Hand-over note, visit to a rural parcel operator

The customer carries post and medicines to mountain villages and wants a battery-powered delivery hexacopter with a cargo box below it. They plan on 60 aircraft a year.

What it has to do:
- Carry 5 kg. The usual parcel is 240 mm wide, 230 mm high and 380 mm long. It is loaded by hand from the front and may lean its full weight on the closed end.
- Hover for 0.26 h with full cargo, leaving a fifth of the charge unused.
- Stay under 25 kg at take-off, the limit of their flight permit.
- Lift at least 1.5 times its take-off weight for short spells, for gusts.

Size:
- In flight, no more than 2.5 m across the propellers.
- In the van, propellers on, it must stand inside a 1.2 m circle. One person packs it without tools, and nothing may drop freely on a hand.

Ground and weather:
- It lands on paved or mown ground sloping up to 15°. Allow for a hard landing at three times its weight on one side only.
- Light rain, and frost down to -10 °C. Parcels travel in waterproof bags.

It must take the packs that they already stock: 22.2 V, 22 Ah, 210 x 90 x 65 mm, 2.6 kg each. Packs are changed with the cargo in place. The cargo box must come off with hand tools, because damaged ones are swapped at the depot.

The remote pilot needs a forward view and a view of the landing spot, and the aircraft must sense obstacles ahead.

Our shop is a sheet-metal and machining shop. It can't lay up or cut carbon laminate, and its deburring tumbler takes only small pieces.

# The design

**What the brief comes down to**

The mass budget is 19 kg empty and 24 kg loaded. A tally of the pieces all in aluminium is heavier: about 20.8 kg plus 0.6 kg of cables, so 26.4 kg loaded. Carbon in the hub's plates, the controller deck and the arm tubes saves 0.8 of their 1.9 kg, which leaves 25.6 kg. I size the structure for the full 26.4 kg, or 259 N. A landing at three times that on one skid puts 3 x 259 / 2 = 388 N on each of its two legs.

**Lift and energy**

1. *Two packs in series.* One pack saves 2.6 kg but hovers only about 9 minutes. A third takes even the budget past 25 kg. In parallel, two packs would give 134 A in hover; in series, at 44.4 V, it is 67 A.
2. *Six 711 mm propellers on a 1,500 mm motor circle.* Ideal hover power at 24 kg is about 1,500 W. Allowing half for losses gives 2,980 W, and 0.8 x 977 Wh / 2,980 W = 0.26 h. Propellers of 610 mm would need 3,470 W and give 13.5 minutes. Propellers of 762 mm need arms 51 mm longer, and their tips would then strike the ground when stowed. Neighbouring tips clear by 750 - 711 = 39 mm.
3. *Direct drive.* I estimate 1.5 N m at 2,570 rpm in hover and 2.8 N m at 3,500 rpm at peak. The bought motor kit is rated 2.0 N m, with 2.8 N m peak. At 100 rpm/V it gives 0.095 N m/A, so the peak takes about 29 A, and 3,500 rpm needs 35 of the 44.4 V. The lower bearing takes the thrust; the upper one slides on a wave spring.

**Arms that thrust holds open**

4. *Fold downward.* Sideways, each arm reaches about 490 mm from its pivot while the next pivot is only 310 mm away, so the arms would overlap. Upward, thrust would pull on the latch. Folding down about a pin 26 mm below the arm's axis lets thrust press the joint's upper faces together. Peak thrust is 39 N x (3,500 / 2,570)² = 73 N, or 32 N m at the pin, 440 mm inboard. The latch carries the arm's weight on the ground and its jolt on landing.
5. *Arm tube, carbon, 30 x 1 mm, most fibres lengthwise.* Where the knuckle's spigot ends inside it, 73 N x 375 mm / 639 mm³ = 43 MPa. The rivet holes lie on the neutral axis for lift.
6. *Latch and brake.* A sprung hook holds the arm up and an index plunger pins its lever. Disc springs press two linings onto the fork: 2 x 0.3 x 1,060 N x 4.4 mm = 2.8 N m. Over 90° that absorbs 4.4 J of an estimated 5 J, so a released arm should reach its stop with only about 0.6 J left, though it gathers speed at first, while its weight outdoes the brake.

**Standing over a box**

7. *Two 1.5 mm carbon plates, 40 mm apart.* Milled blocks between them take the moments of arms and legs into both plates. In a hard landing a leg brings 388 N x sin 19° x 600 mm = 76 N m, or 1.9 kN in each plate. Over four M4 screws that presses the holes with about 80 MPa, where such laminate usually bears over 300. Wet carbon corrodes bare aluminium, so the plates have a skin of glass cloth, and the rivets through plates and arm tubes are stainless. Such a plate spreads little of the speed controllers' heat; their temperature in a full hover is to be tested.
8. *Legs splayed 19°.* The leg tops are 213 mm apart and the box is 332 mm wide, so upright legs won't straddle it. Splayed, they give a 596 mm track and pass the box's top edge by about 3 mm. The legs are 25 x 1 mm tube in 7075: 388 N x sin 19° x 547 mm / 435 mm³ = 159 MPa in bending at the socket's mouth, plus 5 MPa of compression. One cross bolt releases each leg.
9. *Packs on a tray between hub and box.* They come out sideways without disturbing canopy or cargo, the front one first. Lips stop them endwise.

**A light box with a stiff front**

10. *Folded frames, thin panels.* Frames in 0.8 mm 5052 carry a 0.6 mm floor and roof. Sides and rear are 0.8 mm polycarbonate, about 0.36 kg against 0.80 kg in aluminium. Over 410 mm, 35 K of cooling shrinks a panel 0.6 mm more than its frame; 3.6 mm holes round 3 mm rivets give just that, so how much wider they must be for tolerance is still to be worked out.
11. *Two runners carry the parcel.* At three times its weight each takes 74 N over 384 mm, or 3.5 N m. On 69 mm³ that is 51 MPa.
12. *Side-hinged door.* A shallow pan and a riveted top-hat rail form a closed tube that resists twisting between hinge and bolt. Braces tie both jambs to the floor.
13. *Hangers with split caps.* Eight M3 screws free the box from its two rails.

**Power, signals and rain**

14. Packs plug into 180 A anti-spark sockets, which are also the manual cut-off. A 200 A fuse feeds the distribution board, and each 60 A speed controller has its own 40 A fuse. Separate regulators supply 5 V and 12 V, with a different socket series for each voltage.
15. Motor leads run inside the arms. Rubber grips hold them on both sides of the fold, and a loose coil between stores 60 mm; I estimate that folding draws 46 mm.
16. The flight controller sits on dampers under the canopy. A front head carries pilot's camera, obstacle cameras, range finder and landing camera. A sponge gasket seals the canopy's rim, six holes drain the hub, and both boards are varnished.

**How 60 a year are made**

- Hub plates, controller deck, arm tubes: carbon, bought to drawing, ready cut and drilled, with their edges broken.
- Tray, small plates, box sheets, covers: laser-cut and bent where needed, with no dedicated press tools. The large sheets don't fit the tumbler, so the router breaks their open edges, 0.3 mm on the tray, 0.2 mm on the box.
- Joint blocks, mounts, sockets, clamps: milled from bar, every pocket open to a face.
- Motor bodies, shafts, posts, plugs: turned.
- Legs, skids: sawn from drawn tube and drilled. Rails: sawn only.
- Canopy: vacuum-formed ASA over one plug, with 6° of draft.
- Sensor head, lamp housings, latch grips, fold bushes: PA12 powder, which needs no mould.
- Bought: motor kits, propellers, packs, bearings, controllers, radios, cameras, hinge, plungers, fasteners, travel straps.

**Order of assembly**

1. Screw leg blocks, sockets and root blocks to the lower plate; fit controllers, power board and pack sockets; rivet on the walls.
2. Slide the rail blocks onto the bare rails, screw them to the tray, then pinch them.
3. Build the box. Fit the hinge and its backing before the pan closes the door's rail. Hang the box and fit its caps.
4. Screw on the tray; close the hub with the equipped upper plate; add the sensor head.
5. Build each arm with its motor, pin it on with its brake, fit latch and plunger.
6. Bolt in the legs with their skids. Fit packs and canopy, test, then fit propellers.

For service, the canopy comes off with four thumb screws, and controllers lift out through windows in the upper plate.

**Check against the brief**

- 5 kg cargo: the runners are sized for it, with 51 MPa against a yield of about 170 MPa for 6063-T6; to be tested in flight.
- Parcel size: met; 276 mm wide, 262 mm high under the door stops, about 424 mm long.
- Parcel leaning on the door or the rear end: to be tested. Hinge and bolt both sit low, so the door's top relies on its stiffness. At the closed rear end the parcel's 49 N rests on 0.8 mm polycarbonate, inside the frame but riveted only at the sides; how far that bulges is to be tested too.
- Hover 0.26 h: not yet shown at 24 kg, where the estimate only just gives it and leaves out about 27 W of electronics; the power is to be measured before release. Missed at the tallied 25.6 kg, where it is about 14.3 minutes.
- Under 25 kg: missed with full cargo. The tally allows about 4.4 kg. The carbon plates and arm tubes raise the price, and their clamped and bonded joints need testing. Before release, another 20.6 - 19 = 1.6 kg must come off the empty aircraft, for this limit and the hover time alike. Legs, skids and rails in carbon would save about 0.35 of their 0.89 kg, but clamps and landing knocks can crush so thin a tube; inserts for its ends have to be worked out and drop-tested. Lighter motors of the same torque, bought complete, must save the other 1.25 kg, or 0.21 of about 0.66 kg each; one has to be found, and the mounts and leads fitted to it. Neither change is in the model yet: it still has the aluminium legs, skids and rails and the heavier motors.
- Lift 1.5 times weight: about 1.7 by estimate, 6 x 73 / 259; to be tested.
- 2.5 m in flight: met, 2.21 m.
- 1.2 m circle: met, about 1.07 m. Left loose, the stowed blades could turn against each other on the road. Before an arm is folded, its blades are therefore turned to 105° from it, anticlockwise seen from above, so that neighbours pass each other. A red hook-and-loop strap, 20 x 500 mm, then goes round the motor and its mount, over the roots of the blades. The six straps stay in the van and aren't in the model yet.
- Packing by one person, no tools: met for folding, by plungers that stay drawn and hand levers. Whether one person can lift the 20.6 kg into the van is to be tried. Soft lowering: to be tested.
- 15° slope: met for tipping; even with all its mass at propeller height it tips only beyond 23°. Grip on wet ground: to be tested.
- Hard landing: leg stress is acceptable, 164 MPa against a yield of about 450 MPa; the whole path is to be drop-tested. The legs have no dampers.
- Paved ground: met, with about 28 mm under the box. Mown ground: to be tested, as longer stubble or a bump can touch the box.
- Rain and frost: to be tested. The box itself isn't watertight.
- Stocked packs, changed with cargo aboard: met.
- Box removal with hand tools: met, eight screws.
- Pilot's views and obstacle sensing: fitted; to be tested.
- 60 a year: met by processes that need one forming plug and no moulds.

design.py (build123d, millimetres) builds the pieces and their assembly, and ends with product, the parts list, where each made piece names the folder of its shop programs. Its other words: bodies: what moves as one, the first standing still; joins: how the copies of a body hold; joints: a tree, each at 0 in the pose drawn; stops: copies that meet at the end of a range; springs: their two ends; cables: drawn only; order: each copy with the way it comes from, and how far; show: about six seconds of the product at work; carries: the load of its use; yearly: how many are made in a year; spec: the ratings, loads, sizes and flows of such a product; drives: what moves each axis; tools: tool points with their payload; balances: it walks, flies, swims or balances. Part 1 of 4:

FILE: design.py
"""Delivery hexacopter: six folding arms, direct-drive rotors, two skids and an underslung cargo box."""

import math
from collections import defaultdict
from typing import NamedTuple

from build123d import *


XP, XN, YP, YN, ZP, ZN = (1, 0, 0), (-1, 0, 0), (0, 1, 0), (0, -1, 0), (0, 0, 1), (0, 0, -1)
PITCH = {3: 0.5, 4: 0.7, 5: 0.8, 6: 1.0}  # ISO metric coarse
CLEAR = {3: 3.4, 4: 4.5, 5: 5.5, 6: 6.6}
RIVET_HOLE, PILOT_HOLE, LEAD_IN = 3.2, 2.3, 0.5
PLATE_BREAK, SKIN_BREAK = 0.3, 0.2  # chamfers on the open cut edges of the plates and the tray, and of the box's thin sheet


class Holes(NamedTuple):
    """Like holes: their mouths, the way they run, and plain, ream, tap (through) or blind (tapped)."""

    points: list
    way: tuple
    d: float
    depth: float
    kind: str = "plain"


def corners(x, y, z=0.0, about=(0, 0)):
    return [(about[0] + i * x, about[1] + j * y, z) for i in (-1, 1) for j in (-1, 1)]


def polar(r, angle, z=0.0):
    return (r * math.cos(math.radians(angle)), r * math.sin(math.radians(angle)), z)


def spot(frame, point):
    return tuple((frame * Pos(*point)).position)


def tan(angle):
    return math.tan(math.radians(angle))


# ---------------------------------------------------------------- Layout
MOTOR_R, ARM_Z, FOLD_R = 750, 590, 310
ARMS = [0, 60, 120, 180, 240, 300]
SIDES = [a + 30 for a in ARMS]
BLADE_ANGLES = [27, 60, 142, 21, 63, 8]
LAMP_ARMS, STOWED = [0, 180], 105  # the blades' angle to a folded arm, so that neighbours pass each other
HUB_GAP, PLATE_T = 40, 1.5
FLOOR_Z, CEILING_Z = ARM_Z - HUB_GAP / 2, ARM_Z + HUB_GAP / 2
BELLY_Z, DECK_Z = FLOOR_Z - PLATE_T, CEILING_Z + PLATE_T
TUBE_D, TUBE_WALL = 30, 1
BOND = 0.25  # play of a bonded seat; a jig holds the pieces true while the epoxy cures

# ---------------------------------------------------------------- Folding joint, about the split face and the arm's axis
ROOT_L, ROOT_W, ROOT_WALL, ROOT_ROOF, POCKET_R = 95, 44, 1.5, 2, 5.5
ROOT_POCKETS = [(-86, -31, 8), (-64, -31, ROOT_ROOF), (-21, -4, ROOT_ROOF)]  # from x, to x, roof left
CABLE_WAY, ROOT_CHANNEL = 25, 24  # through block and knuckle
PIN_Z, PIN_D, PIN_PLAY, LUG_R, FOLD_RANGE = -26, 6, 0.04, 5, 90
FORK_X, FORK_Z, FORK_GAP = (-14, 6), (-38, PIN_Z + LUG_R), 24.2  # the fork's heel stops the hanging arm
# The fold's brake: two disc springs, 1060 N together, press a plate of the arm and a lining onto each cheek of the fork.
# Its 2.8 N m take 4.4 of a falling arm's 5 J, and keep a folded arm on its stop to 34 degrees of tilt
LINING_D, LINING_BORE, LINING_T, BRAKE_T, BRAKE_R, BRAKE_AT = 11, 6.2, 1, 1, (6, 4.5), (17, -14)
DISC_D, DISC_BORE, DISC_T, DISC_CONE, DISC_SQUEEZE, DISCS = 12, 6.2, 0.6, 0.35, 0.25, 2
FORK_W, BRAKE_W, BRAKE_REACH = ROOT_W - 2 * LINING_T, ROOT_W + 2 * BRAKE_T, math.dist((0, PIN_Z), BRAKE_AT)
LIP_L, LIP_W, LIP_TOP, LIP_R = 6, 16, 31.5, 3
ROOT_SCREW_Y = 16.5
ROOT_TOP = Holes([(x, s * ROOT_SCREW_Y, HUB_GAP / 2) for x in (-90.5, -70) for s in (-1, 1)], ZN, 4, 10, "blind")
ROOT_BOTTOM = Holes([(x, s * ROOT_SCREW_Y, -HUB_GAP / 2) for x in (-90.5, -26) for s in (-1, 1)], ZP, 4, 10, "blind")
ROOT_PIN = Holes([(0, FORK_W / 2, PIN_Z)], YN, PIN_D, FORK_W, "ream")
ROOT_WAY = Holes([(0, 0, 0)], XN, CABLE_WAY, ROOT_L)
COLLAR_L, COLLAR_R, SPIGOT_L = 20, 3, 45
SPIGOT_D = TUBE_D - 2 * TUBE_WALL - BOND
TAB_X, TAB_W = (-5.5, 11), 24
KNUCKLE_POCKET = (39, 23, -6, 14)  # wide, high, centre, deep
KNUCKLE_TOP = Holes([(COLLAR_L / 2, s * 15, HUB_GAP / 2) for s in (-1, 1)], ZN, 3, 8, "blind")
KNUCKLE_PIN = Holes([(0, TAB_W / 2, PIN_Z)], YN, PIN_D, TAB_W, "ream")
KNUCKLE_WAY = Holes([(COLLAR_L + SPIGOT_L, 0, 0)], XN, CABLE_WAY, COLLAR_L + SPIGOT_L)
KNUCKLE_SIDES = [Holes([(BRAKE_AT[0], s * ROOT_W / 2, BRAKE_AT[1])], (0, -s, 0), 3, 7, "blind") for s in (-1, 1)]
ARM_RIVET_X, ARM_RIVET_GRIP = 50, 2.8  # two rivets on the neutral axis clock the tube and back up its bond
KNUCKLE_RIVETS = [Holes([(ARM_RIVET_X, s * SPIGOT_D / 2, 0)], (0, -s, 0), RIVET_HOLE, 2) for s in (-1, 1)]
TUBE_RIVETS = Holes([(ARM_RIVET_X - COLLAR_L, TUBE_D / 2, 0)], YN, RIVET_HOLE, TUBE_D)
PIN_R, PIN_L, PIN_THREAD, PIN_HEAD, PIN_FLATS = (PIN_D - PIN_PLAY) / 2, 56, 11, 3, 7
PIN_SHAPE = [(4, -PIN_HEAD), (4.5, 0.5 - PIN_HEAD), (4.5, 0), (PIN_R, 0), (PIN_R, PIN_L - 0.7), (PIN_R - 0.7, PIN_L)]
# A rubber grip holds the leads in the block's inner mouth and another in the knuckle. Between them the leads lie in a loose coil,
# 60 mm longer than its span; the fold draws 46 at most, through a rounded bush
LEAD_D, LANE, LEAD_GRIP_L, FOLD_BUSH, FOLD_BUSH_X = 3, 3.5, 6, (21, 5), -5.5  # the bush's bore and length
SLACK_X, SLACK_R, SLACK_TURNS = (LEAD_GRIP_L - ROOT_L, FOLD_BUSH_X), 10.5, 2

# ---------------------------------------------------------------- Latch: bracket about the split face, lever about its pivot
PIVOT, PIVOT_D, LEVER_W, LEVER_RANGE = (28, 28), 4, 8, 10
BRACKET_T, BRACKET_X, BRACKET_W, EAR_W, EAR_L, EAR_TOP = 3, (1, 19, 46), 38, 20, 10, 33
BRACKET_TOP = HUB_GAP / 2 + BRACKET_T
SPRING_X, SPRING_D, SPRING_WIRE, SPRING_FREE, SPRING_COILS = 10.5, 5.8, 0.8, 14, 6  # 18 N with the hook shut
CATCH_AT, CATCH_D, CATCH_TRAVEL, CATCH_EAR = (-8, 7.5), 3, 3.5, 6  # the safety catch, an index plunger that pins the lever shut
CATCH_X, CATCH_Z, EAR_T = PIVOT[0] + CATCH_AT[0], PIVOT[1] + CATCH_AT[1], (EAR_W - LEVER_W) / 2 - 0.1
BRACKET_CATCH = Holes([(CATCH_X, EAR_W / 2, CATCH_Z)], YN, 6, EAR_T, "tap")
LEVER_CATCH = Holes([(CATCH_AT[0], LEVER_W / 2, CATCH_AT[1])], YN, CATCH_D + 0.2, LEVER_W)
BRACKET_SCREWS = Holes([(x, y, BRACKET_TOP) for x, y, _ in KNUCKLE_TOP.points], ZN, CLEAR[3], BRACKET_T)
BRACKET_SEAT = Holes([(PIVOT[0] + SPRING_X, 0, BRACKET_TOP)], ZN, 6.2, 1.2)
BRACKET_PIN = Holes([(PIVOT[0], EAR_W / 2, PIVOT[1])], YN, PIVOT_D - 0.02, EAR_W, "ream")
LEVER_SEAT = Holes([(SPRING_X, 0, 0)], ZP, 6.2, 4)
LEVER_PIN = Holes([(0, LEVER_W / 2, 0)], YN, PIVOT_D + 0.04, LEVER_W, "ream")
SPRING_L = PIVOT[1] + LEVER_SEAT.depth - BRACKET_TOP + BRACKET_SEAT.depth
HOOK_TIP, HOOK_R, HEEL_X = -1.5, 1.6, 17  # the hook bears just above its pivot, so the arm's weight draws it shut
HOOK_PLAY = 0.05  # set with a feeler: the bracket slides 0.2 either way on its screws
TOE_GAP = 0.2  # the hook rests on the lip; off the lip, the toe keeps the spring in
HOOK_X, HOOK_Z, TOE_Z = -PIVOT[0] - LIP_L - HOOK_PLAY, LIP_TOP - PIVOT[1], BRACKET_TOP - PIVOT[1] + TOE_GAP
HEEL_Z = (BRACKET_TOP - PIVOT[1]) / math.cos(math.radians(LEVER_RANGE)) + HEEL_X * tan(LEVER_RANGE)
GRIP_AT, GRIP_RISE, GRIP_L, GRIP_W, GRIP_H, TANG_L, TANG_H = (23, 0.5), 15, 36, 12, 8, 22, 4

# ---------------------------------------------------------------- Motor mount, about the motor's axis and the arm's axis
MOUNT_X, MOUNT_W, MOUNT_H, MOUNT_WALL, MOUNT_ROOF = (-38, 48), 46, 40, 1.5, 3
MOUNT_POCKET, TUBE_END = (-18.5, 41), -20.5  # the tube ends short of the motor's screws
BULLET_D, BULLET_L, BULLET_PITCH = 5, 24, 5.6
TONGUE_X, TONGUE_W, TONGUE_Z, LOCK_X = -70, 14, (-25, -15.4), -58
TUBE_L = MOTOR_R + TUBE_END - FOLD_R - COLLAR_L
MOTOR_PCD, PILOT_D, PILOT_H, LEAD_X = 40, 28, 1.5, 31
MOUNT_MOTOR = Holes([polar(MOTOR_PCD / 2, 45 + 90 * k, MOUNT_H / 2) for k in range(4)], ZN, CLEAR[4], MOUNT_ROOF)
MOUNT_LEADS = Holes([(LEAD_X, 0, MOUNT_H / 2)], ZN, 13, MOUNT_ROOF)
MOUNT_COVER = Holes([(x, s * 18.5, -MOUNT_H / 2) for x in (-33.7, 44.5) for s in (-1, 1)], ZP, 3, 6, "blind")
MOUNT_CAP = Holes([(MOUNT_X[1], y, z) for y, z, _ in corners(12.5, 12)], XN, 3, MOUNT_X[1] - MOUNT_POCKET[1], "tap")
MOUNT_LOCK = Holes([(LOCK_X, 0, TONGUE_Z[0])], ZP, 4, TONGUE_Z[1] - TONGUE_Z[0], "tap")
TUBE_LOCK = Holes([(TUBE_L - TUBE_END + LOCK_X, 0, -TUBE_D / 2)], ZP, 4.2, 3)
CAP_T, COVER_T = 2, 1
LAMP_X, LAMP_L, LAMP_W, LAMP_H, LAMP_WALL, LAMP_BUSH, LAMP_PLAY = 16, 54, 36, 36, 2, 8, 0.2
LAMP_SCREWS, LAMP_LEAD, LAMP_SIDE, MODULE_H = [(-1, 9, 0), (19, -9, 0)], (10, 0, 0), (19, -21), 22

# ---------------------------------------------------------------- Motor, from the mount's top
MOTOR_D, STATOR_D, STATOR_BORE, STACK, TEETH, MAGNETS, AIR_GAP = 92, 83, 50, (10, 28), 24, 28, 0.5
RING_BORE, RING_Z, COIL_Z, COIL_R = 88, (6, 31), (6.5, 31), (29.3, 39.7)
# Both bearings are C3 and tight (k5) on the shaft only. The lower one, bonded in its seat, takes the thrust; the upper one slides (H6) on a wave spring.
BEARING, LOWER_BEARING = (10, 22, 6), (8, 19, 6)  # 6900, 698
BEARING_Z, SEAT_R, LOWER_SEAT_R, BASE_BORE_R = (3, 25.5), (BEARING[1] + 0.01) / 2, (LOWER_BEARING[1] + 0.02) / 2, 8.5
WAVE_D, WAVE_BORE, WAVE_H, WAVE_T, WAVE_SQUEEZE = 21.6, 16, 1.5, 0.3, 0.2
BASE_TOP, THRUST_Z, WAVE_Z, FLANGE_T = BEARING_Z[1] + BEARING[2], BEARING_Z[0] + LOWER_BEARING[2], BEARING_Z[1] - WAVE_H, 4
BASE_FOOT = [(PILOT_D / 2 - 0.58, -PILOT_H), (PILOT_D / 2 - 0.08, -1), (PILOT_D / 2 - 0.08, 0), (44.5, 0), (45, 0.5), (45, FLANGE_T)]
BASE_NECK = [(26.5, FLANGE_T), (26.5, STACK[0]), (STATOR_BORE / 2 - 0.02, STACK[0]), (STATOR_BORE / 2 - 0.02, BASE_TOP - 1), (24.4, BASE_TOP)]
BASE_UPPER_SEAT = [(SEAT_R + 0.4, BASE_TOP), (SEAT_R, BASE_TOP - 0.4), (SEAT_R, WAVE_Z), (BASE_BORE_R, WAVE_Z)]
BASE_LOWER_SEAT = [(BASE_BORE_R, THRUST_Z), (LOWER_SEAT_R, THRUST_Z), (LOWER_SEAT_R, 0.4 - PILOT_H), (LOWER_SEAT_R + 0.4, -PILOT_H)]
BASE_SCREWS = Holes([(x, y, 0) for x, y, _ in MOUNT_MOTOR.points], ZP, 4, 9, "blind")
BASE_VENTS, BASE_POCKETS = (6, 27.5, 41.5, 7), (4, 14, 23, 9)  # count, from r, to r, spoke; the air goes through the vents and the winding
BASE_POCKET_H = 28.5  # the pockets only lighten; they open downward and hold no rain
BELL_GAP, SEAT_Z, SHAFT_D, HUB_D, PROP_PCD = 1, 42, 10, 12, 23
BELL_Z, BELL_BORE_R, HUB_R = BASE_TOP + BELL_GAP, (HUB_D - 0.02) / 2, (HUB_D + 0.01) / 2  # 0.03 tight
BELL_TOP = [(18, SEAT_Z), (18, 39), (43, 36), (MOTOR_D / 2, 34), (MOTOR_D / 2, RING_Z[1])]
BELL_SPIGOT = [(RING_BORE / 2 - 0.02, RING_Z[1]), (RING_BORE / 2 - 0.02, 29), (43.6, 28.6)]
BELL_HOLLOW = [(42.3, 28.6), (42.3, BELL_Z), (BELL_BORE_R, BELL_Z)]
BELL_BORE = [(BELL_BORE_R, 39.5), (6.4, 39.9), (7.5, 39.9), (7.5, SEAT_Z)]
BELL_SCREWS = Holes([polar(PROP_PCD / 2, 45 + 90 * k, SEAT_Z) for k in range(4)], ZN, 4, SEAT_Z - BELL_Z, "tap")
BELL_VENTS = (6, 20.5, 40, 7)
PROP_D, PROP_HUB_D, PROP_HUB_H, PROP_CAP_T = 711, 36, 10, 3
JOURNAL_R, LOWER_JOURNAL_R, WAIST_R = (BEARING[0] + 0.005) / 2, (LOWER_BEARING[0] + 0.005) / 2, 4.9
# The shaft steps up from its end, so that bell and bearings each slide free as far as their own seat.
SHAFT_SEATS = [(3.5, 0), (LOWER_JOURNAL_R, 0.5), (LOWER_JOURNAL_R, THRUST_Z), (WAIST_R, THRUST_Z), (WAIST_R, BEARING_Z[1] - 1), (JOURNAL_R, BEARING_Z[1] - 0.5),
               (JOURNAL_R, BASE_TOP), (HUB_R - 0.3, BASE_TOP), (HUB_R, BELL_Z), (HUB_R, 39.9), (7.3, 39.9)]
SHAFT_PILOT = [(7.3, 41.8), (SHAFT_D / 2 - 0.02, 41.8), (SHAFT_D / 2 - 0.02, 54), (4.2, 54.8)]
SHAFT_GROOVE, CIRCLIP_T = (7.6, BEARING_Z[0] - 0.9, BEARING_Z[0]), 0.8  # DIN 471
BLADE = [  # radius, chord, pitch angle, thickness, rise
    (11, 24, 0, 8, 0), (30, 23, 7, 8, 0), (55, 35, 19, 7, 0), (85, 57, 21, 5.5, 1), (115, 64, 18.5, 4.6, 2), (160, 58, 14, 4, 3),
    (210, 48, 10.5, 3.2, 4), (260, 38, 8.5, 2.5, 5), (310, 29, 7, 1.8, 6), (340, 22, 6.5, 1.4, 6.5), (PROP_D / 2, 15, 6, 1.1, 7)]

# ---------------------------------------------------------------- Legs
SKID_X, SKID_L, LEG_Y, LEG_D, LEG_WALL, SPLAY, LEG_L = 298, 700, 125, 25, 1, 19, 564
FOOT_Z, SKID_CAP_T = 17, 4
LEG_TOP_X = SKID_X - (BELLY_Z - LEG_D / 2) * tan(SPLAY)
LEG_SEAT = (BELLY_Z - LEG_D / 2) / math.cos(math.radians(SPLAY)) - FOOT_Z - LEG_L
WEDGE_L, WEDGE_W, WEDGE_T, SOCKET_D, SOCKET_FLATS, SOCKET_L, BOLT_Z = 42, 48, 13, 31, 29, 41, -28
SOCKET_BORE, SOCKET_SLIT, SOCKET_EAR = LEG_D + 0.1, (2.5, -18), (15, 6)  # the cross bolt draws the slit shut on a dry leg; ears from y, thick
LEG_SCREW_X, LEG_SCREW_Y, LEG_BOSS, LEG_BLOCK_WALL = 14, 19.5, 4, 1.5  # a block between the plates takes the leg's moment into both
LEG_BLOCK_TOP = Holes(corners(LEG_SCREW_X, LEG_SCREW_Y, HUB_GAP), ZN, 4, 10, "blind")
LEG_BLOCK_BOTTOM = Holes(corners(LEG_SCREW_X, LEG_SCREW_Y), ZP, 4, 10, "blind")
SOCKET_BOLT = Holes([(0, SOCKET_FLATS / 2, BOLT_Z)], YN, 4.2, SOCKET_FLATS)
LEG_BOLT = Holes([(0, LEG_D / 2, LEG_L + LEG_SEAT + BOLT_Z)], YN, 4.2, LEG_D)
SKID_HOLES = [Holes([(0, s * LEG_Y, LEG_D / 2) for s in (-1, 1)], ZN, CLEAR[5], 3), Holes([(0, s * LEG_Y, -LEG_D / 2) for s in (-1, 1)], ZP, 10, 5)]
PLUG_R = LEG_D / 2 - LEG_WALL - BOND / 2
INSERT_L, INSERT_SEAT, INSERT_HOLLOW = 48, 6, (20, 15)  # bonded in, it bridges the skid's holes and seats the foot's screw
INSERT_SHAPE = [(PLUG_R - 0.5, -INSERT_L / 2), (PLUG_R, 0.5 - INSERT_L / 2), (PLUG_R, INSERT_L / 2 - 0.5), (PLUG_R - 0.5, INSERT_L / 2)]
INSERT_HOLES = [Holes([(-PLUG_R, 0, 0)], XP, 10, PLUG_R + INSERT_SEAT), Holes([(-PLUG_R, 0, 0)], XP, CLEAR[5], 2 * PLUG_R)]
FOOT_SHAPE = [(LEG_D / 2, 8.5), (LEG_D / 2, FOOT_Z), (PLUG_R, FOOT_Z), (PLUG_R, 41), (PLUG_R - 1, 42)]
FOOT_HOLLOW = Holes([(0, 0, 42)], ZN, 19, 18)
FOOT_THREAD = Holes([(0, 0, 24)], ZN, 5, 24 - LEG_D / 2, "tap")
SKID_CAP_SHAPE = [(PLUG_R - 1, -10), (PLUG_R, -9), (PLUG_R, 0), (LEG_D / 2, 0), (LEG_D / 2, SKID_CAP_T - 1.5), (LEG_D / 2 - 1.5, SKID_CAP_T)]
SKID_CAP_HOLES = [Holes([(0, 0, -10)], ZP, 19, 11), Holes([(0, 0, SKID_CAP_T)], ZN, 5, 3)]

# ---------------------------------------------------------------- Hub
HUB_FLAT, EAR_END, TOP_CORNER = 226, 292, 248
WALL_R, WALL_T, WALL_L, WALL_GAP = 220, 1, 202, 0.2
WALL_TAB, TAB_AT, TAB_L, TAB_HOLE, TAB_RELIEF = 14, 55, 13, 7.5, (1.5, 3)  # bent tabs, riveted to the floor and screwed to the deck
CLINCH_D, DRAIN_R, DRAIN_D = 4.2, 190, 10  # the drains also let the hub breathe
PORT_Z, PORT_D, GLAND_D, SWITCH_L = 23, 7.2, 14, 16
HOOD_W, HOOD_END = 80, 300
OPENING_D, WINDOW = 150, (102, 172, 46)  # the power board and the speed controllers lift out through these
ESC_X, ESC_W, ESC_H, ESC_SCREWS = (115, 181), 38, 17, [(128, 0, 0), (168, 0, 0)]
BOARD_FLAT, BOARD_CORNER, BOARD_T, SPACER_H, BOARD_SCREWS = 65, 16, 2, 6, [polar(63, a) for a in (30, 150, 210, 330)]
VOLTS, PEAK_AMPS, OUTLET_R, OUTLET_PITCH, FUSE_PITCH, FUSE_T = 44.4, 30, 48, 7.2, 30, 1  # the amps of one motor
TERMINAL_AT = [(-FUSE_PITCH / 2, 10), (-FUSE_PITCH / 2, -10), (FUSE_PITCH / 2, 10)]  # plus, minus, plus behind the fuse
TERMINAL_PINS, TERMINAL_PITCH, TERMINAL_HOLE = 5, 2.54, 1.5
AUX_R, AUX_ANGLES, SENSE_AT = 51, (30, 330), (14, -11)  # the regulators' two feeds and the voltage tap
INLET_AT, INLET_PINS, INLET_SCREWS, INLET_CUT, INLET_H, PLUG_H = (-165, 36), 20, 26, (15, 38), 18, 26
WHIP_NECK, WHIP_GLAND = 5, 7
WHIP_AT, MODEM_LEAD, FEED_AT = (138, -112), (-40, 197), (186, 0)
REG_AT, REG_L, REG_W, REG_T = (126, 0), 100, 72, 1.6
REG_SCREWS = corners(45.5, 31.5)
REG_IN, REG_OUT = [(44, 20), (44, 6)], [(-44, 20), (-44, 0), (-44, -10), (-44, -20)]  # 5 V, 5 V, 12 V, 12 V
DAMPERS, DAMPER_H, DECK_L, DECK_W = corners(64, 50), 12, 142, 114
PILOT_SIZE, PILOT_SCREWS = (94, 44, 14), corners(41, 16)
RADIO_AT, RADIO_SIZE, RADIO_SCREWS, RADIO_EAR = (-122, 0), (84, 56, 22), corners(34, 32), 2
RECEIVER_AT, MAST_AT = (52, -85), (-42, -73)
CANOPY_FLAT, CANOPY_H, CANOPY_DRAFT, CANOPY_R, CANOPY_EDGE = 185, 116, 6, 40, 12
CANOPY_SHEET, CANOPY_WALL, RIM_GAP = 2, 1.2, 2  # before and after forming; drawn down on its posts, the rim sinks 1 into the gasket
GASKET_FLATS, GASKET_T = (181, 187.5), 3
CROWN_FLAT, CROWN_H, CROWN_DRAFT = 124, 20, 45
CANOPY_POSTS = corners(LEG_TOP_X - LEG_SCREW_X, LEG_Y + LEG_SCREW_Y)
CANOPY_SCREWS = Holes([(x, y, CANOPY_H) for x, y, _ in CANOPY_POSTS], ZN, 5, 3)
MAST_L, MAST_D, STUD_L, STUD_RELIEF = CANOPY_H - CANOPY_WALL, 8, 10, 1.5
MAST_THREAD = Holes([(0, 0, MAST_L)], ZN, 4, 9, "blind")
MAST_PIN = Holes([(0, MAST_D / 2, 25)], YN, 2.5, MAST_D)

# ---------------------------------------------------------------- Sensor head, from the hub's front edge and floor
HEAD_W, HEAD_L, HEAD_Z, HEAD_WALL, HEAD_R = 158, 46, (-12, HUB_GAP), 2, 10
HEAD_TOP = [(s * 25, -22, HUB_GAP) for s in (-1, 1)]
HEAD_FORK, HEAD_PLAY = (24.2, 30.4), 0.3  # two forks between the cameras slide over the lower plate's edge
EYE_Z, EYE_X, EYE_D, PILOT_EYE, EYE_SCREWS, EYE_Y = 11, 52, 22, 28, (17, 19.5), -38
FINDER_AT, GIMBAL_AT, UNDER_LEAD = (-30, -27), (45, -27), 6
UNDER_SCREWS = {FINDER_AT: 17, GIMBAL_AT: 24}

# ---------------------------------------------------------------- Tray, rails and hangers
RAIL_X, RAIL_Z, RAIL_D, RAIL_WALL, RAIL_Y, POST_Y, MID_Y, POST_D = 68, 403, 16, 1, (-236, 214), 203, 70, 12
TRAY_Z, TRAY_W, TRAY_Y = 421.5, 198, (-215, 240)
TRAY_LIP_Y, TRAY_LIP_H, TRAY_BEND_R, PACK_PLAY = (-35, 175), 16, 4 * PLATE_T, 1  # the lips stop the packs endwise
TRAY_TOP = TRAY_Z + PLATE_T
POST_L, POST_STUD = BELLY_Z - TRAY_TOP, 10
POST_THREAD = Holes([(0, 0, POST_L)], ZN, 5, 12, "blind")
POST_PIN = Holes([(0, POST_D / 2, 20)], YN, 3, POST_D)
PACK, PACK_Y, PAD_X, PAD_T, STRAP_X, STRAP_W, STRAP_T = (210, 90, 65), (MID_Y - 53, MID_Y + 53), 70, 2, 80, 20, 1.5
MODEM_AT, MODEM_SIZE = (-68, 226), (70, 26, 30)
EYE_R, CLAMP_W, CLAMP_T, SLIT, PINCH_Z, CLAMP_BORE = 12, 18, 8, 2.5, -13, RAIL_D + 0.1
BLOCK_T, BLOCK_TOP, BLOCK_BOTTOM = 10, TRAY_Z - RAIL_Z, -18
BLOCK_THREAD = Holes([(0, BLOCK_TOP, 0)], YN, 5, BLOCK_TOP - CLAMP_BORE / 2 + 0.6, "tap")
PINCH = [Holes([(-CLAMP_W / 2, PINCH_Z, 0)], XP, CLEAR[3], CLAMP_W / 2), Holes([(SLIT / 2, PINCH_Z, 0)], XP, 3, (CLAMP_W - SLIT) / 2, "tap")]

# ---------------------------------------------------------------- Cargo box, about its middle
BOX_W, BOX_L, BOX_H, BOX_AT = 332, 440, 318, (0, -20, 189)
SKIN, BEND_R, JAMB, SILL, HEADER, FLANGE, PANEL_T = 0.8, 1, 28, 12, 30, 28, 0.8
PANEL_HOLE = 3.6  # the panels can shrink in frost
TRAY_SKIN, TONGUE_GAP, RIVET_Y = 0.6, 3, BOX_L / 2 - 15
HANGER_H, HANGER_FEET, FOOT_W, STRIP = RAIL_Z - BOX_AT[2] - BOX_H / 2, 13, 8, (50, 20, 2)
HANGER_THREADS = Holes([(s * HANGER_FEET, -HANGER_H, 0) for s in (-1, 1)], YP, 4, 10, "blind")
CRADLE_W, CRADLE_SPLIT, CRADLE_CAP_H, DRIVER_D = 32, 0.3, 10, 8.5  # the box comes off the rails with four caps
CRADLE_THREADS = Holes([(s * (CRADLE_W / 2 - 4), -CRADLE_SPLIT, 0) for s in (-1, 1)], YN, 3, 7, "blind")
CRADLE_SCREWS = Holes([(x, CRADLE_CAP_H, 0) for x, _, _ in CRADLE_THREADS.points], YN, CLEAR[3], CRADLE_CAP_H)
LOCK_Z, LEAF_SCREWS, JAMB_X = -67, 18, BOX_W / 2 - 13
JAMB_Z = [-122, LOCK_Z - LEAF_SCREWS, LOCK_Z + LEAF_SCREWS, 144]
BRACE_W, BRACE_T, BRACE_R, BRACE_FOOT, BRACE_H = 20, 2.5, 2.5, 72, 118  # ties each jamb to the floor, behind hinge and keeper
BRACE_Y, BRACE_Z, BRACE_HOLE = SKIN - BOX_L / 2, SKIN + TRAY_SKIN - BOX_H / 2, 3.6  # its heel, and a coarse clearance across the bend
BRACE_SCREWS = Holes([(0, 0, z - BRACE_Z) for z in JAMB_Z[1:3]], XP, BRACE_HOLE, BRACE_T)
BRACE_RIVETS = Holes([(x, 0, 0) for x in (35, 63)], ZP, RIVET_HOLE, BRACE_T)
BACKING = (24, 82, 2)  # spreads the hinge's load across the inside of the door's rail
UPRIGHT_Z, BAND_Y, BAND_Z = [-105, 0, 105], [-150, 0, 150], BOX_H / 2 - 15
RUNNER, RUNNER_L, RUNNER_RAMP = (15, 12, 1), BOX_L - 2 * TONGUE_GAP - 6, 45  # a parcel rides 1.4 above the sill
OPEN_W, DOOR_GAP, DOOR_RANGE = BOX_W - 2 * JAMB, 1.5, 150
DOOR_DEEP, DOOR_RIM, DOOR_RAIL, DOOR_BRIM = 11, 10.5, 88, 14  # a pan with its rim outward; the rail, riveted in, closes a tube that won't twist
DOOR_RIVETS = [(x, s * (DOOR_RAIL / 2 + 8)) for x in (-120, -40, 40, 120) for s in (-1, 1)]
DOOR_W, DOOR_Z = OPEN_W - 2 * DOOR_GAP, (SILL - BOX_H / 2 + DOOR_GAP, BOX_H / 2 - HEADER - DOOR_GAP)
DOOR_H, DOOR_MID, DOOR_RAIL_L = DOOR_Z[1] - DOOR_Z[0], sum(DOOR_Z) / 2, DOOR_W - 4
STOP_SECTION, STOP_HOLES, STOP_L, SEAL, SEAL_SQUEEZE = (-27, -13.5, 8), (-24, 24), 62, (9, 2), 0.55  # on the header, clear of the parcel's sides
STOP_AT, STOP_OFFSET = (JAMB_X - STOP_HOLES[1], JAMB_Z[-1]), DOOR_DEEP + SEAL[1] - SEAL_SQUEEZE - SKIN
HINGE_X, HINGE_H, LEAF_L, LEAF_T, KNUCKLE_R = -OPEN_W / 2 + DOOR_GAP / 2, 70, 26, 1.5, 3
CASE_X, KEEPER_X, CASE_H, CASE_T, BARREL_W, BOLT_Y = (90, 135), (OPEN_W / 2 + 1, BOX_W / 2 - 3), 46, 3, 15, 12
BOLT_D, BOLT_TRAVEL, BOLT_OUT, CASE_END, KNOB_L = 10, 10, 11, 4, 36
BOLT_STUD, TAIL_D, GUIDE_D, SPRING_END, BOLT_NOSE = 10, 5.4, 7, 30, CASE_X[1] - CASE_X[0] + BOLT_OUT
BOLT_TAIL = [(1.5, -BOLT_STUD), (2, 0.5 - BOLT_STUD), (2, 0), (TAIL_D / 2, 0), (TAIL_D / 2, CASE_END + BOLT_TRAVEL)]
BOLT_GUIDE = [(GUIDE_D / 2, CASE_END + BOLT_TRAVEL), (GUIDE_D / 2, SPRING_END)]
BOLT_R, BOLT_TAPER = BOLT_D / 2 - 0.05, (3, 15)  # length and angle of the nose that draws the door onto its foam
BOLT_HEAD = [(BOLT_R, SPRING_END), (BOLT_R, BOLT_NOSE - 0.5 - BOLT_TAPER[0]), (BOLT_R - BOLT_TAPER[0] * tan(BOLT_TAPER[1]), BOLT_NOSE - 0.5), (3.6, BOLT_NOSE)]
STRIKE_L, STRIKE_ANGLE, STRIKE_LAND = 7.5, 25, 3  # the ramp that pushes the bolt back as the door shuts
BOLT_RELIEF = (3, -STUD_RELIEF, 0)
BOLT_SPRING, BOLT_COILS = (9, 0.8, 42, SPRING_END - CASE_END), 10  # outside, wire, free, fitted
KNOB_SHAPE = [(9.5, 0), (10.5, 1), (10.5, 14), (6, KNOB_L - 2), (4, KNOB_L)]
KNOB_THREAD = Holes([(0, 0, 0)], ZP, 4, 12, "blind")
CASE_SCREWS = [97, 121]
DOOR_HOLES = [(x, s * LEAF_SCREWS) for x in (2 * HINGE_X + JAMB_X, *CASE_SCREWS) for s in (-1, 1)]


# ================================================================ Features
LOW, HIGH = (Align.CENTER, Align.CENTER, Align.MIN), (Align.CENTER, Align.CENTER, Align.MAX)
CUT = Mode.SUBTRACT


def block(x0, x1, y0, y1, z0, z1, mode=Mode.ADD):
    with Locations((min(x0, x1), min(y0, y1), min(z0, z1))):
        Box(abs(x1 - x0), abs(y1 - y0), abs(z1 - z0), align=Align.MIN, mode=mode)


def rods(points, way, d, length, mode=Mode.ADD):
    with Locations(*[Plane(p, z_dir=way) for p in points]):
        Cylinder(d / 2, length, align=LOW, mode=mode)


def drill(*sets):
    for h in sets:
        rods(h.points, h.way, h.d, h.depth, CUT)
        if h.kind == "blind":
            rods(h.points, h.way, h.d - PITCH[h.d], h.depth + 3 * PITCH[h.d], CUT)


def lead_in(point, way, d):
    """Chamfers the mouth of a bore."""
    with Locations(Plane(point, z_dir=way)):
        Cone(d / 2 + LEAD_IN, d / 2 - LEAD_IN, 2 * LEAD_IN, align=LOW, mode=CUT)


def pierce(points, d):
    """Round holes in the open sketch."""
    with Locations(*[p[:2] for p in points]):
        Circle(d / 2, mode=CUT)


def outline(points, plane=Plane.XY):
    with BuildSketch(plane) as sketch:
        Polygon(*points, align=None)
    return sketch.sketch


def pad(x0, x1, y0, y1, r, plane=Plane.XY):
    with BuildSketch(plane) as sketch:
        with Locations(((x0 + x1) / 2, (y0 + y1) / 2)):
            RectangleRounded(x1 - x0, y1 - y0, r)
    return sketch.sketch


def spin(points, mode=Mode.ADD):
    revolve(outline(points, Plane.XZ), Axis.Z, mode=mode)


def solid_of(points):
    return [(0, points[0][1]), *points, (0, points[-1][1])]


def groove(d, z0, z1):
    spin([(d / 2, z0), (d, z0), (d, z1), (d / 2, z1)], CUT)


def vents(count, r0, r1, spoke, plane, r=3.2):
    with BuildSketch(plane) as sketch:
        Circle(r1)
        Circle(r0, mode=CUT)
        with PolarLocations(r1 / 2 + 1, count, 180 / count):
            Rectangle(r1, spoke, mode=CUT)
        fillet(sketch.vertices(), r)
    return sketch.sketch


def sleeve(outside, inside, length, z=0.0):
    with BuildPart() as part:
        spin([(inside / 2, z), (outside / 2, z), (outside / 2, z + length), (inside / 2, z + length)])
    return part.part


def flat(sketch, thickness):
    with BuildPart() as part:
        extrude(sketch, thickness, dir=ZP)
    return part.part


def edges_at(part, axis, **where):
    return [e for e in part.edges().filter_by(axis) if all(abs(getattr(e.center(), k) - v) < 0.01 for k, v in where.items())]


# ================================================================ Folding joint
def make_root_block():
    w, h = ROOT_W / 2, HUB_GAP / 2
    with BuildPart() as part:
        block(*FORK_X, -FORK_W / 2, FORK_W / 2, *FORK_Z)
        fillet(edges_at(part, Axis.Y, X=FORK_X[1], Z=FORK_Z[1]) + edges_at(part, Axis.Y, X=FORK_X[0], Z=FORK_Z[0]), LUG_R)
        block(FORK_X[0], 0, -FORK_W / 2, FORK_W / 2, FORK_Z[1], -h)
        block(*FORK_X, -FORK_GAP / 2, FORK_GAP / 2, FORK_Z[0], -h, CUT)
        block(-ROOT_L, 0, -w, w, -h, h)
        block(-LIP_L, 0, -LIP_W / 2, LIP_W / 2, h, LIP_TOP)
        fillet(edges_at(part, Axis.Y, X=-LIP_L, Z=LIP_TOP), LIP_R)
        under = Plane.XY.offset(-h)
        for x0, x1, roof in ROOT_POCKETS[:2]:
            extrude(pad(x0, x1, ROOT_WALL - w, w - ROOT_WALL, POCKET_R, under), HUB_GAP - roof, mode=CUT)
        extrude(pad(ROOT_POCKETS[1][0], ROOT_POCKETS[2][1], -ROOT_CHANNEL / 2, ROOT_CHANNEL / 2, POCKET_R, under), HUB_GAP - ROOT_ROOF, mode=CUT)
        drill(ROOT_TOP, ROOT_BOTTOM, ROOT_PIN, ROOT_WAY)
    return part.part


def make_knuckle():
    w, h = ROOT_W / 2, HUB_GAP / 2
    wide, high, centre, deep = KNUCKLE_POCKET
    with BuildPart() as part:
        extrude(pad(TAB_X[0], TAB_X[1] + 2 * LUG_R, PIN_Z - LUG_R, PIN_Z + LUG_R, LUG_R - 0.01, Plane.XZ), TAB_W / 2, both=True)
        block(TAB_X[1], COLLAR_L + 5, -w, w, PIN_Z - LUG_R, -h, CUT)
        block(0, TAB_X[1], -TAB_W / 2, TAB_W / 2, PIN_Z, -h)
        extrude(pad(-w, w, -h, h, COLLAR_R, Plane.YZ), COLLAR_L)
        rods([(COLLAR_L, 0, 0)], XP, SPIGOT_D, SPIGOT_L)
        chamfer(part.edges().group_by(Axis.X)[-1], LEAD_IN)
        extrude(pad(-wide / 2, wide / 2, centre - high / 2, centre + high / 2, POCKET_R, Plane.YZ), deep, mode=CUT)
        drill(KNUCKLE_WAY, KNUCKLE_TOP, KNUCKLE_PIN, *KNUCKLE_SIDES, *KNUCKLE_RIVETS)
    return part.part


def make_hinge_pin():
    with BuildPart() as part:
        spin(solid_of(PIN_SHAPE))
        for s in (-1, 1):
            block(-PIN_FLATS, PIN_FLATS, s * PIN_FLATS / 2, s * PIN_FLATS, -PIN_HEAD, -0.5, CUT)
    return part.part


def make_brake_plate():
    with BuildSketch() as sketch:
        with Locations((BRAKE_REACH / 2, 0)):
            SlotCenterToCenter(BRAKE_REACH, 2 * BRAKE_R[1])
        Circle(BRAKE_R[0])
        pierce([(0, 0)], PIN_D + 0.3)
        pierce([(BRAKE_REACH, 0)], CLEAR[3])
    return flat(sketch.sketch, BRAKE_T)


def make_brake_lining():
    return sleeve(LINING_D, LINING_BORE, LINING_T)


def make_fold_bush():
    with BuildPart() as part:
        add(sleeve(CABLE_WAY - BOND, *FOLD_BUSH))
        fillet(part.edges().filter_by(GeomType.CIRCLE).group_by(SortBy.RADIUS)[0], 1.2)
    return part.part


def make_latch_bracket():
    x0, x1, x2 = BRACKET_X
    base = Plane.XY.offset(HUB_GAP / 2)
    with BuildPart() as part:
        extrude(pad(x0, x1, -BRACKET_W / 2, BRACKET_W / 2, 3, base), BRACKET_T)
        extrude(pad(x0, x2, -EAR_W / 2, EAR_W / 2, 3, base), BRACKET_T)
        fillet([e for e in edges_at(part, Axis.Z, X=x1) if abs(abs(e.center().Y) - EAR_W / 2) < 0.01], 3.2)
        for s in (-1, 1):
            block(PIVOT[0] - EAR_L / 2, PIVOT[0] + EAR_L / 2, s * (EAR_W / 2 - EAR_T), s * EAR_W / 2, BRACKET_TOP, EAR_TOP)
        block(CATCH_X - CATCH_EAR, PIVOT[0] + EAR_L / 2, EAR_W / 2 - EAR_T, EAR_W / 2, BRACKET_TOP, EAR_TOP)
        block(CATCH_X - CATCH_EAR, CATCH_X + CATCH_EAR, EAR_W / 2 - EAR_T, EAR_W / 2, EAR_TOP, CATCH_Z + CATCH_EAR)
        drill(BRACKET_SCREWS, BRACKET_SEAT, BRACKET_PIN, BRACKET_CATCH)
    return part.part


def lever_outline():
    grip = Pos(*GRIP_AT) * Rot(0, 0, GRIP_RISE)
    tang = [spot(grip, p)[:2] for p in ((-3, -TANG_H / 2), (TANG_L, -TANG_H / 2), (TANG_L, TANG_H / 2), (-3, TANG_H / 2))]
    with BuildSketch(Plane.XZ) as sketch:
        with BuildLine():
            Polyline((-40, 8), (-44, 4.5), (-36.5, HOOK_TIP), (HOOK_X, HOOK_TIP))
            FilletPolyline((HOOK_X, HOOK_TIP), (HOOK_X, HOOK_Z), (-27, HOOK_Z), radius=HOOK_R)
            ThreePointArc((-27, HOOK_Z), (-18, 6.5), (-11, 2))
            Polyline((-11, 2), (-9, TOE_Z), (-7, TOE_Z), (0, -4.4))
            ThreePointArc((0, -4.4), (2.3, -3.8), (4, -2))
            Polyline((4, -2), (6.5, 0), (14, 0), (HEEL_X, HEEL_Z), (18.5, -1.3), *tang, (12, 7.5))
            ThreePointArc((12, 7.5), (-14, 14.5), (-40, 8))
        make_face()
    return sketch.sketch


def make_latch_lever():
    with BuildPart() as part:
        extrude(lever_outline(), LEVER_W / 2, both=True)
        drill(LEVER_SEAT, LEVER_PIN, LEVER_CATCH)
    return part.part


def make_latch_grip():
    with BuildPart() as part:
        block(0, GRIP_L, -GRIP_W / 2, GRIP_W / 2, -GRIP_H / 2, GRIP_H / 2)
        fillet(part.edges().filter_by(lambda e: e.center().X > 1), 2.5)
        block(0, TANG_L, -LEVER_W / 2 - BOND, LEVER_W / 2 + BOND, -TANG_H / 2 - BOND, TANG_H / 2 + BOND, CUT)
    return part.part


def make_latch_spring():
    return sleeve(SPRING_D, SPRING_D - 2 * SPRING_WIRE, SPRING_L)


# ================================================================ Arm
def make_arm_tube():
    with BuildPart() as part:
        rods([(0, 0, 0)], XP, TUBE_D, TUBE_L)
        drill(Holes([(0, 0, 0)], XP, TUBE_D - 2 * TUBE_WALL, TUBE_L), TUBE_LOCK, TUBE_RIVETS)
    return part.part


def make_motor_mount():
    w, h = MOUNT_W / 2, MOUNT_H / 2
    with BuildPart() as part:
        extrude(pad(*MOUNT_X, -w, w, 1, Plane.XY.offset(-h)), MOUNT_H)
        extrude(pad(TONGUE_X, MOUNT_X[0] + 20, -TONGUE_W / 2, TONGUE_W / 2, 5, Plane.XY.offset(TONGUE_Z[0])), TONGUE_Z[1] - TONGUE_Z[0])
        block(MOUNT_X[0], MOUNT_X[1], -w, w, TONGUE_Z[0], -h, CUT)
        extrude(pad(*MOUNT_POCKET, MOUNT_WALL - w, w - MOUNT_WALL, POCKET_R, Plane.XY.offset(-h)), MOUNT_H - MOUNT_ROOF, mode=CUT)
        drill(Holes([(MOUNT_X[0], 0, 0)], XP, TUBE_D + BOND, TUBE_END - MOUNT_X[0]), Holes([(MOUNT_X[0], 0, 0)], XP, CABLE_WAY, MOUNT_X[1] - MOUNT_X[0]))
        drill(Holes([(0, 0, h)], ZN, PILOT_D, PILOT_H + 0.2), MOUNT_MOTOR, MOUNT_LEADS, MOUNT_COVER, MOUNT_CAP, MOUNT_LOCK)
        lead_in((0, 0, h), ZN, PILOT_D)
    return part.part


def make_end_cap():
    with BuildSketch() as sketch:
        RectangleRounded(MOUNT_W, MOUNT_H, 3)
        pierce([p[1:] for p in MOUNT_CAP.points], CLEAR[3])
    return flat(sketch.sketch, CAP_T)


def mount_cover(lamp):
    with BuildSketch() as sketch:
        add(pad(MOUNT_X[0] + 0.3, MOUNT_X[1], -MOUNT_W / 2, MOUNT_W / 2, 2))
        pierce(MOUNT_COVER.points, CLEAR[3])
        if lamp:
            pierce([(x + LAMP_X, y) for x, y, _ in LAMP_SCREWS], CLEAR[3])
            pierce([(LAMP_LEAD[0] + LAMP_X, 0)], LAMP_BUSH + 0.6)
    return flat(sketch.sketch, COVER_T)


def make_mount_cover():
    return mount_cover(False)


def make_lamp_cover():
    return mount_cover(True)


def lamp_side_holes(y):
    return [Holes([(i * LAMP_SIDE[0], s * y, LAMP_SIDE[1]) for i in (-1, 1)], (0, -s, 0), 3, 5, "tap") for s in (-1, 1)]


def make_lamp_housing():
    l, w, t = LAMP_L / 2, LAMP_W / 2, LAMP_WALL
    with BuildPart() as part:
        extrude(pad(-l, l, -w, w, 6), -LAMP_H)
        for x in (-8, 8):
            extrude(pad(x - 1.5, x + 1.5, -w - 2, w + 2, 1.2, Plane.XY.offset(-12)), -22)
        extrude(pad(t - l, l - t, t - w, w - t, 4, Plane.XY.offset(-t)), -LAMP_H, mode=CUT)
        rods(LAMP_SCREWS, ZN, 7, LAMP_H - MODULE_H)
        rods([LAMP_LEAD], ZP, LAMP_BUSH, t)
        drill(Holes(LAMP_SCREWS, ZN, PILOT_HOLE, LAMP_H), Holes([(*LAMP_LEAD[:2], t)], ZN, LAMP_BUSH - 2.4, 2 * t), *[h._replace(d=CLEAR[3]) for h in lamp_side_holes(w)])
    return part.part


def make_lamp():
    l, w = LAMP_L / 2 - LAMP_WALL - LAMP_PLAY, LAMP_W / 2 - LAMP_WALL - LAMP_PLAY
    with BuildPart() as part:
        extrude(pad(-l, l, -w, w, 4.2, Plane.XY.offset(-LAMP_H)), MODULE_H)
        extrude(pad(-l - 1, l + 1, -w - 1, w + 1, 5, Plane.XY.offset(-LAMP_H)), -2)
        drill(*lamp_side_holes(w))
    return part.part


# ================================================================ Motor and propeller
def make_motor_base():
    with BuildPart() as part:
        spin(BASE_FOOT + BASE_NECK + BASE_UPPER_SEAT + BASE_LOWER_SEAT)
        extrude(vents(*BASE_VENTS, Plane.XY), FLANGE_T, mode=CUT)
        extrude(vents(*BASE_POCKETS, Plane.XY), BASE_POCKET_H, mode=CUT)
        drill(BASE_SCREWS)
    return part.part


def make_motor_bell():
    with BuildPart() as part:
        spin(BELL_TOP + BELL_SPIGOT + BELL_HOLLOW + BELL_BORE)
        extrude(vents(*BELL_VENTS, Plane.XY.offset(BELL_Z)), SEAT_Z - BELL_Z, mode=CUT)
        drill(BELL_SCREWS)
    return part.part


def make_motor_shaft():
    with BuildPart() as part:
        spin(solid_of(SHAFT_SEATS + SHAFT_PILOT))
        groove(*SHAFT_GROOVE)
    return part.part


def stator_teeth():
    with BuildSketch(Plane.XY.offset(STACK[0])) as sketch:
        Circle(STATOR_D / 2)
        Circle(COIL_R[1] + 0.3, mode=CUT)
        with PolarLocations(STATOR_D / 2, TEETH, 180 / TEETH):
            Rectangle(6, 2.2, mode=CUT)
        Circle(COIL_R[0] - 0.3)
        with PolarLocations(sum(COIL_R) / 2, TEETH):
            Rectangle(COIL_R[1] - COIL_R[0] + 2, 3.4)
        Circle(STATOR_BORE / 2, mode=CUT)
    return sketch.sketch


def make_stator_core():
    return flat(stator_teeth(), STACK[1] - STACK[0])


def make_stator_winding():
    (r0, r1), (z0, z1) = COIL_R, COIL_Z
    with BuildPart() as part:
        spin([(r0, z0), (r1 - 1.5, z0), (r1, z0 + 1.5), (r1, z1 - 1.5), (r1 - 1.5, z1), (r0, z1)])
        with Locations((0, 0, z0 + 1.2)), PolarLocations((r0 + r1) / 2, TEETH, 180 / TEETH):
            Box(r1 - r0 + 1, 1, z1, align=LOW, mode=CUT)
        extrude(stator_teeth(), STACK[1] - STACK[0], dir=ZP, mode=CUT)
    return part.part


def make_magnet_ring():
    with BuildPart() as part:
        with BuildSketch(Plane.XY.offset(STACK[0])):
            Circle(RING_BORE / 2)
            Circle(STATOR_D / 2 + AIR_GAP, mode=CUT)
            with PolarLocations(RING_BORE / 2, MAGNETS):
                Rectangle(8, 1.8, mode=CUT)
        extrude(amount=STACK[1] - STACK[0])
        spin([(RING_BORE / 2, RING_Z[0]), (MOTOR_D / 2, RING_Z[0]), (MOTOR_D / 2, RING_Z[1]), (RING_BORE / 2, RING_Z[1])])
    return part.part


def make_circlip():
    with BuildSketch() as sketch:
        Circle(5.4)
        Circle(SHAFT_GROOVE[0] / 2, mode=CUT)
        with Locations((6, 0)):
            Rectangle(6, 1.6, mode=CUT)
    return flat(sketch.sketch, CIRCLIP_T)


def blade_section(r, chord, angle, thick, rise, hand):
    """A cambered section; the leading edge leads toward +y on an anticlockwise rotor."""
    camber = 0.04 * chord * min(angle / 15, 1)
    place = Pos(0, 0, PROP_HUB_H / 2 + rise) * Rot(angle, 0, 0)
    lead = min(chord / 2, 9 + chord / 5)

    def side(s):
        stations = [(t, 4 * camber * t * (1 - t) + s * 1.3 * thick * math.sqrt(t) * (1 - t)) for t in (0, 0.04, 0.15, 0.35, 0.65, 1)]
        points = [spot(place, (r, lead - t * chord, z)) for t, z in stations]
        return Edge.make_spline([Vector(x, hand * y, z) for x, y, z in points], parameters=list(range(len(points))))

    return Face(Wire([side(1), side(-1)]))


def propeller(hand):
    with BuildPart() as blade:
        loft([blade_section(*row, hand) for row in BLADE])
    with BuildPart() as part:
        Cylinder(PROP_HUB_D / 2, PROP_HUB_H, align=LOW)
        with PolarLocations(0, 2):
            add(blade.part)
        rods([(0, 0, 0)], ZP, SHAFT_D, PROP_HUB_H, CUT)
        rods([(x, y, 0) for x, y, _ in BELL_SCREWS.points], ZP, 4.2, PROP_HUB_H, CUT)
    return part.part


def make_propeller_cap():
    with BuildSketch() as sketch:
        Circle(PROP_HUB_D / 2 - 1)
        pierce([(0, 0)], SHAFT_D + 0.4)
        pierce(BELL_SCREWS.points, CLEAR[4])
    return flat(sketch.sketch, PROP_CAP_T)


# ================================================================ Legs
SOCKET_TILT = Rot(0, SPLAY, 0)
SOCKET_WAY = spot(SOCKET_TILT, ZN)

SOCKET_SCREWS = Holes([spot(SOCKET_TILT, p) for p in LEG_BLOCK_BOTTOM.points], SOCKET_WAY, CLEAR[4], SOCKET_EAR[1])


def make_leg_socket():
    with BuildPart() as part:
        with BuildSketch(Plane.XY.offset(-SOCKET_L)):
            Circle(SOCKET_D / 2)
            Rectangle(SOCKET_D + 1, SOCKET_FLATS, mode=Mode.INTERSECT)
        extrude(amount=SOCKET_L - WEDGE_T)
        extrude(pad(-WEDGE_L / 2, WEDGE_L / 2, -WEDGE_W / 2, WEDGE_W / 2, 5, Plane.XY.offset(-WEDGE_T)), 2 * WEDGE_T)
        split(bisect_by=Plane(SOCKET_TILT), keep=Keep.BOTTOM)
        with Locations(SOCKET_TILT):
            for s in (-1, 1):
                block(-WEDGE_L, WEDGE_L, s * SOCKET_EAR[0], s * WEDGE_W, -SOCKET_L, -SOCKET_EAR[1], CUT)
        drill(Holes([(0, 0, -SOCKET_L)], ZP, SOCKET_BORE, SOCKET_L - LEG_SEAT), SOCKET_BOLT, SOCKET_SCREWS)
        lead_in((0, 0, -SOCKET_L), ZP, SOCKET_BORE)
        with BuildSketch(Plane.YZ):
            with Locations((0, -SOCKET_L)):
                SlotCenterPoint((0, 0), (0, SOCKET_L + SOCKET_SLIT[1]), SOCKET_SLIT[0])
        extrude(amount=-SOCKET_D, mode=CUT)
    return part.part


def leg_block_outline():
    x, y = LEG_SCREW_X + LEG_BOSS, LEG_SCREW_Y + LEG_BOSS
    with BuildSketch() as sketch:
        RectangleRounded(2 * x, 2 * y, LEG_BOSS)
        RectangleRounded(2 * (x - LEG_BLOCK_WALL), 2 * (y - 2 * LEG_BOSS), POCKET_R, mode=CUT)
        RectangleRounded(2 * (x - 2 * LEG_BOSS), 2 * (y - LEG_BLOCK_WALL), POCKET_R, mode=CUT)
    return sketch.sketch


def make_leg_block():
    with BuildPart() as part:
        extrude(leg_block_outline(), HUB_GAP, dir=ZP)
        drill(LEG_BLOCK_TOP, LEG_BLOCK_BOTTOM)
    return part.part


def make_leg():
    with BuildPart() as part:
        add(sleeve(LEG_D, LEG_D - 2 * LEG_WALL, LEG_L))
        drill(LEG_BOLT)
    return part.part


def make_skid():
    length = SKID_L - 2 * SKID_CAP_T
    with BuildPart() as part:
        rods([(0, -length / 2, 0)], YP, LEG_D, length)
        drill(Holes([(0, -length / 2, 0)], YP, LEG_D - 2 * LEG_WALL, length), *SKID_HOLES)
    return part.part


def make_foot_plug():
    with BuildPart() as part:
        spin(solid_of(FOOT_SHAPE))
        drill(FOOT_HOLLOW, FOOT_THREAD._replace(depth=16), Holes([(0, -LEG_D, 0)], YP, LEG_D, 2 * LEG_D))
    return part.part


def make_skid_insert():
    with BuildPart() as part:
        spin(solid_of(INSERT_SHAPE))
        drill(*INSERT_HOLES, *[Holes([(0, 0, s * INSERT_L / 2)], (0, 0, -s), *INSERT_HOLLOW) for s in (-1, 1)])
    return part.part


def make_skid_cap():
    with BuildPart() as part:
        spin(solid_of(SKID_CAP_SHAPE))
        drill(*SKID_CAP_HOLES)
    return part.part


# ================================================================ Hub
FOLDS = [Rot(0, 0, a) * Pos(FOLD_R, 0, ARM_Z) for a in ARMS]
LEG_TOPS = [Rot(0, 0, a) * Pos(LEG_TOP_X, s * LEG_Y, BELLY_Z) for a in (0, 180) for s in (-1, 1)]
LEG_SCREWS = [spot(top, p) for top in LEG_TOPS for p in LEG_BLOCK_BOTTOM.points]
WALL_SCREWS = [spot(Rot(0, 0, a), (WALL_R + WALL_T - TAB_HOLE, s * TAB_AT, 0)) for a in SIDES for s in (-1, 1)]
HEAD = Pos(0, -HUB_FLAT, FLOOR_Z)
INLETS = [(INLET_AT[0], s * INLET_AT[1]) for s in (1, -1)]
INLET_HOLES = [(x, y + s * INLET_SCREWS, 0) for x, y in INLETS for s in (-1, 1)]
WHIPS = [(s * WHIP_AT[0], WHIP_AT[1]) for s in (1, -1)]


def moved(points, at):
    return [(x + at[0], y + at[1], z) for x, y, z in points]


def hub_holes(root_screws, wall_hole):
    """What both plates share: the holes for root blocks, leg blocks and walls."""
    pierce([spot(fold, p) for fold in FOLDS for p in root_screws.points] + LEG_SCREWS, CLEAR[4])
    pierce(WALL_SCREWS, wall_hole)


def make_lower_plate():
    with BuildSketch() as sketch:
        RegularPolygon(HUB_FLAT, 6, major_radius=False)
        with PolarLocations(EAR_END / 2, 6):
            Rectangle(EAR_END, ROOT_W)
        fillet([v for v in sketch.vertices() if Vector(v).length < EAR_END], 25)
        fillet([v for v in sketch.vertices() if Vector(v).length > EAR_END], 3)
        hub_holes(ROOT_BOTTOM, RIVET_HOLE)
        pierce([polar(DRAIN_R, a) for a in ARMS], DRAIN_D)
        pierce(corners(RAIL_X, POST_Y), CLEAR[5])
        pierce([spot(Rot(0, 0, a), p) for a in SIDES for p in ESC_SCREWS] + BOARD_SCREWS + INLET_HOLES, CLEAR[3])
        pierce([MODEM_LEAD], GLAND_D)
        pierce(WHIPS, WHIP_NECK + 0.3)
        with Locations(*INLETS):
            RectangleRounded(INLET_CUT[0] + 0.6, INLET_CUT[1] + 0.6, 3, mode=CUT)
    return flat(sketch.sketch, PLATE_T)


def make_upper_plate():
    with BuildSketch() as sketch:
        RegularPolygon(HUB_FLAT, 6, major_radius=False)
        RegularPolygon(TOP_CORNER, 6, major_radius=False, rotation=30, mode=Mode.INTERSECT)
        with Locations((0, -HOOD_END / 2)):
            Rectangle(HOOD_W, HOOD_END)
        fillet(sketch.vertices(), 8)
        hub_holes(ROOT_TOP, CLEAR[3])
        Circle(OPENING_D / 2, mode=CUT)
        with PolarLocations((WINDOW[0] + WINDOW[1]) / 2, 6, 30):
            RectangleRounded(WINDOW[1] - WINDOW[0], WINDOW[2], 12, mode=CUT)
        pierce(DAMPERS + moved(REG_SCREWS, REG_AT) + moved(RADIO_SCREWS, RADIO_AT) + [spot(HEAD, p) for p in HEAD_TOP], CLEAR[3])
        pierce([MAST_AT], CLEAR[4])
        pierce([FEED_AT], GLAND_D)
        pierce(WHIPS, WHIP_GLAND)
    return flat(sketch.sketch, PLATE_T)


def wall_web(port):
    with BuildSketch() as sketch:
        with Locations((0, HUB_GAP / 2)):
            Rectangle(WALL_L, HUB_GAP - 2 * WALL_GAP)
        with Locations((0, HUB_GAP / 2)), GridLocations(2 * TAB_AT, HUB_GAP, 2, 2):
            Rectangle(WALL_TAB + 2 * TAB_RELIEF[0], 2 * TAB_RELIEF[1], mode=CUT)
        if port:
            pierce([(0, PORT_Z)], port)
    return sketch.sketch


def side_wall(port):
    with BuildPart() as part:
        extrude(wall_web(port), WALL_T, dir=ZP)
        for x in (-TAB_AT, TAB_AT):
            extrude(channel(HUB_GAP, TAB_L, WALL_T, Plane((x, HUB_GAP / 2, WALL_T), x_dir=YP, z_dir=XN)), WALL_TAB / 2, both=True)
            drill(Holes([(x, 0, WALL_T - TAB_HOLE)], YP, RIVET_HOLE, WALL_T), Holes([(x, HUB_GAP, WALL_T - TAB_HOLE)], YN, CLINCH_D, WALL_T))
    return part.part


def make_side_wall():
    return side_wall(0)


def make_port_wall():
    return side_wall(PORT_D)


def make_front_wall():
    return side_wall(GLAND_D)
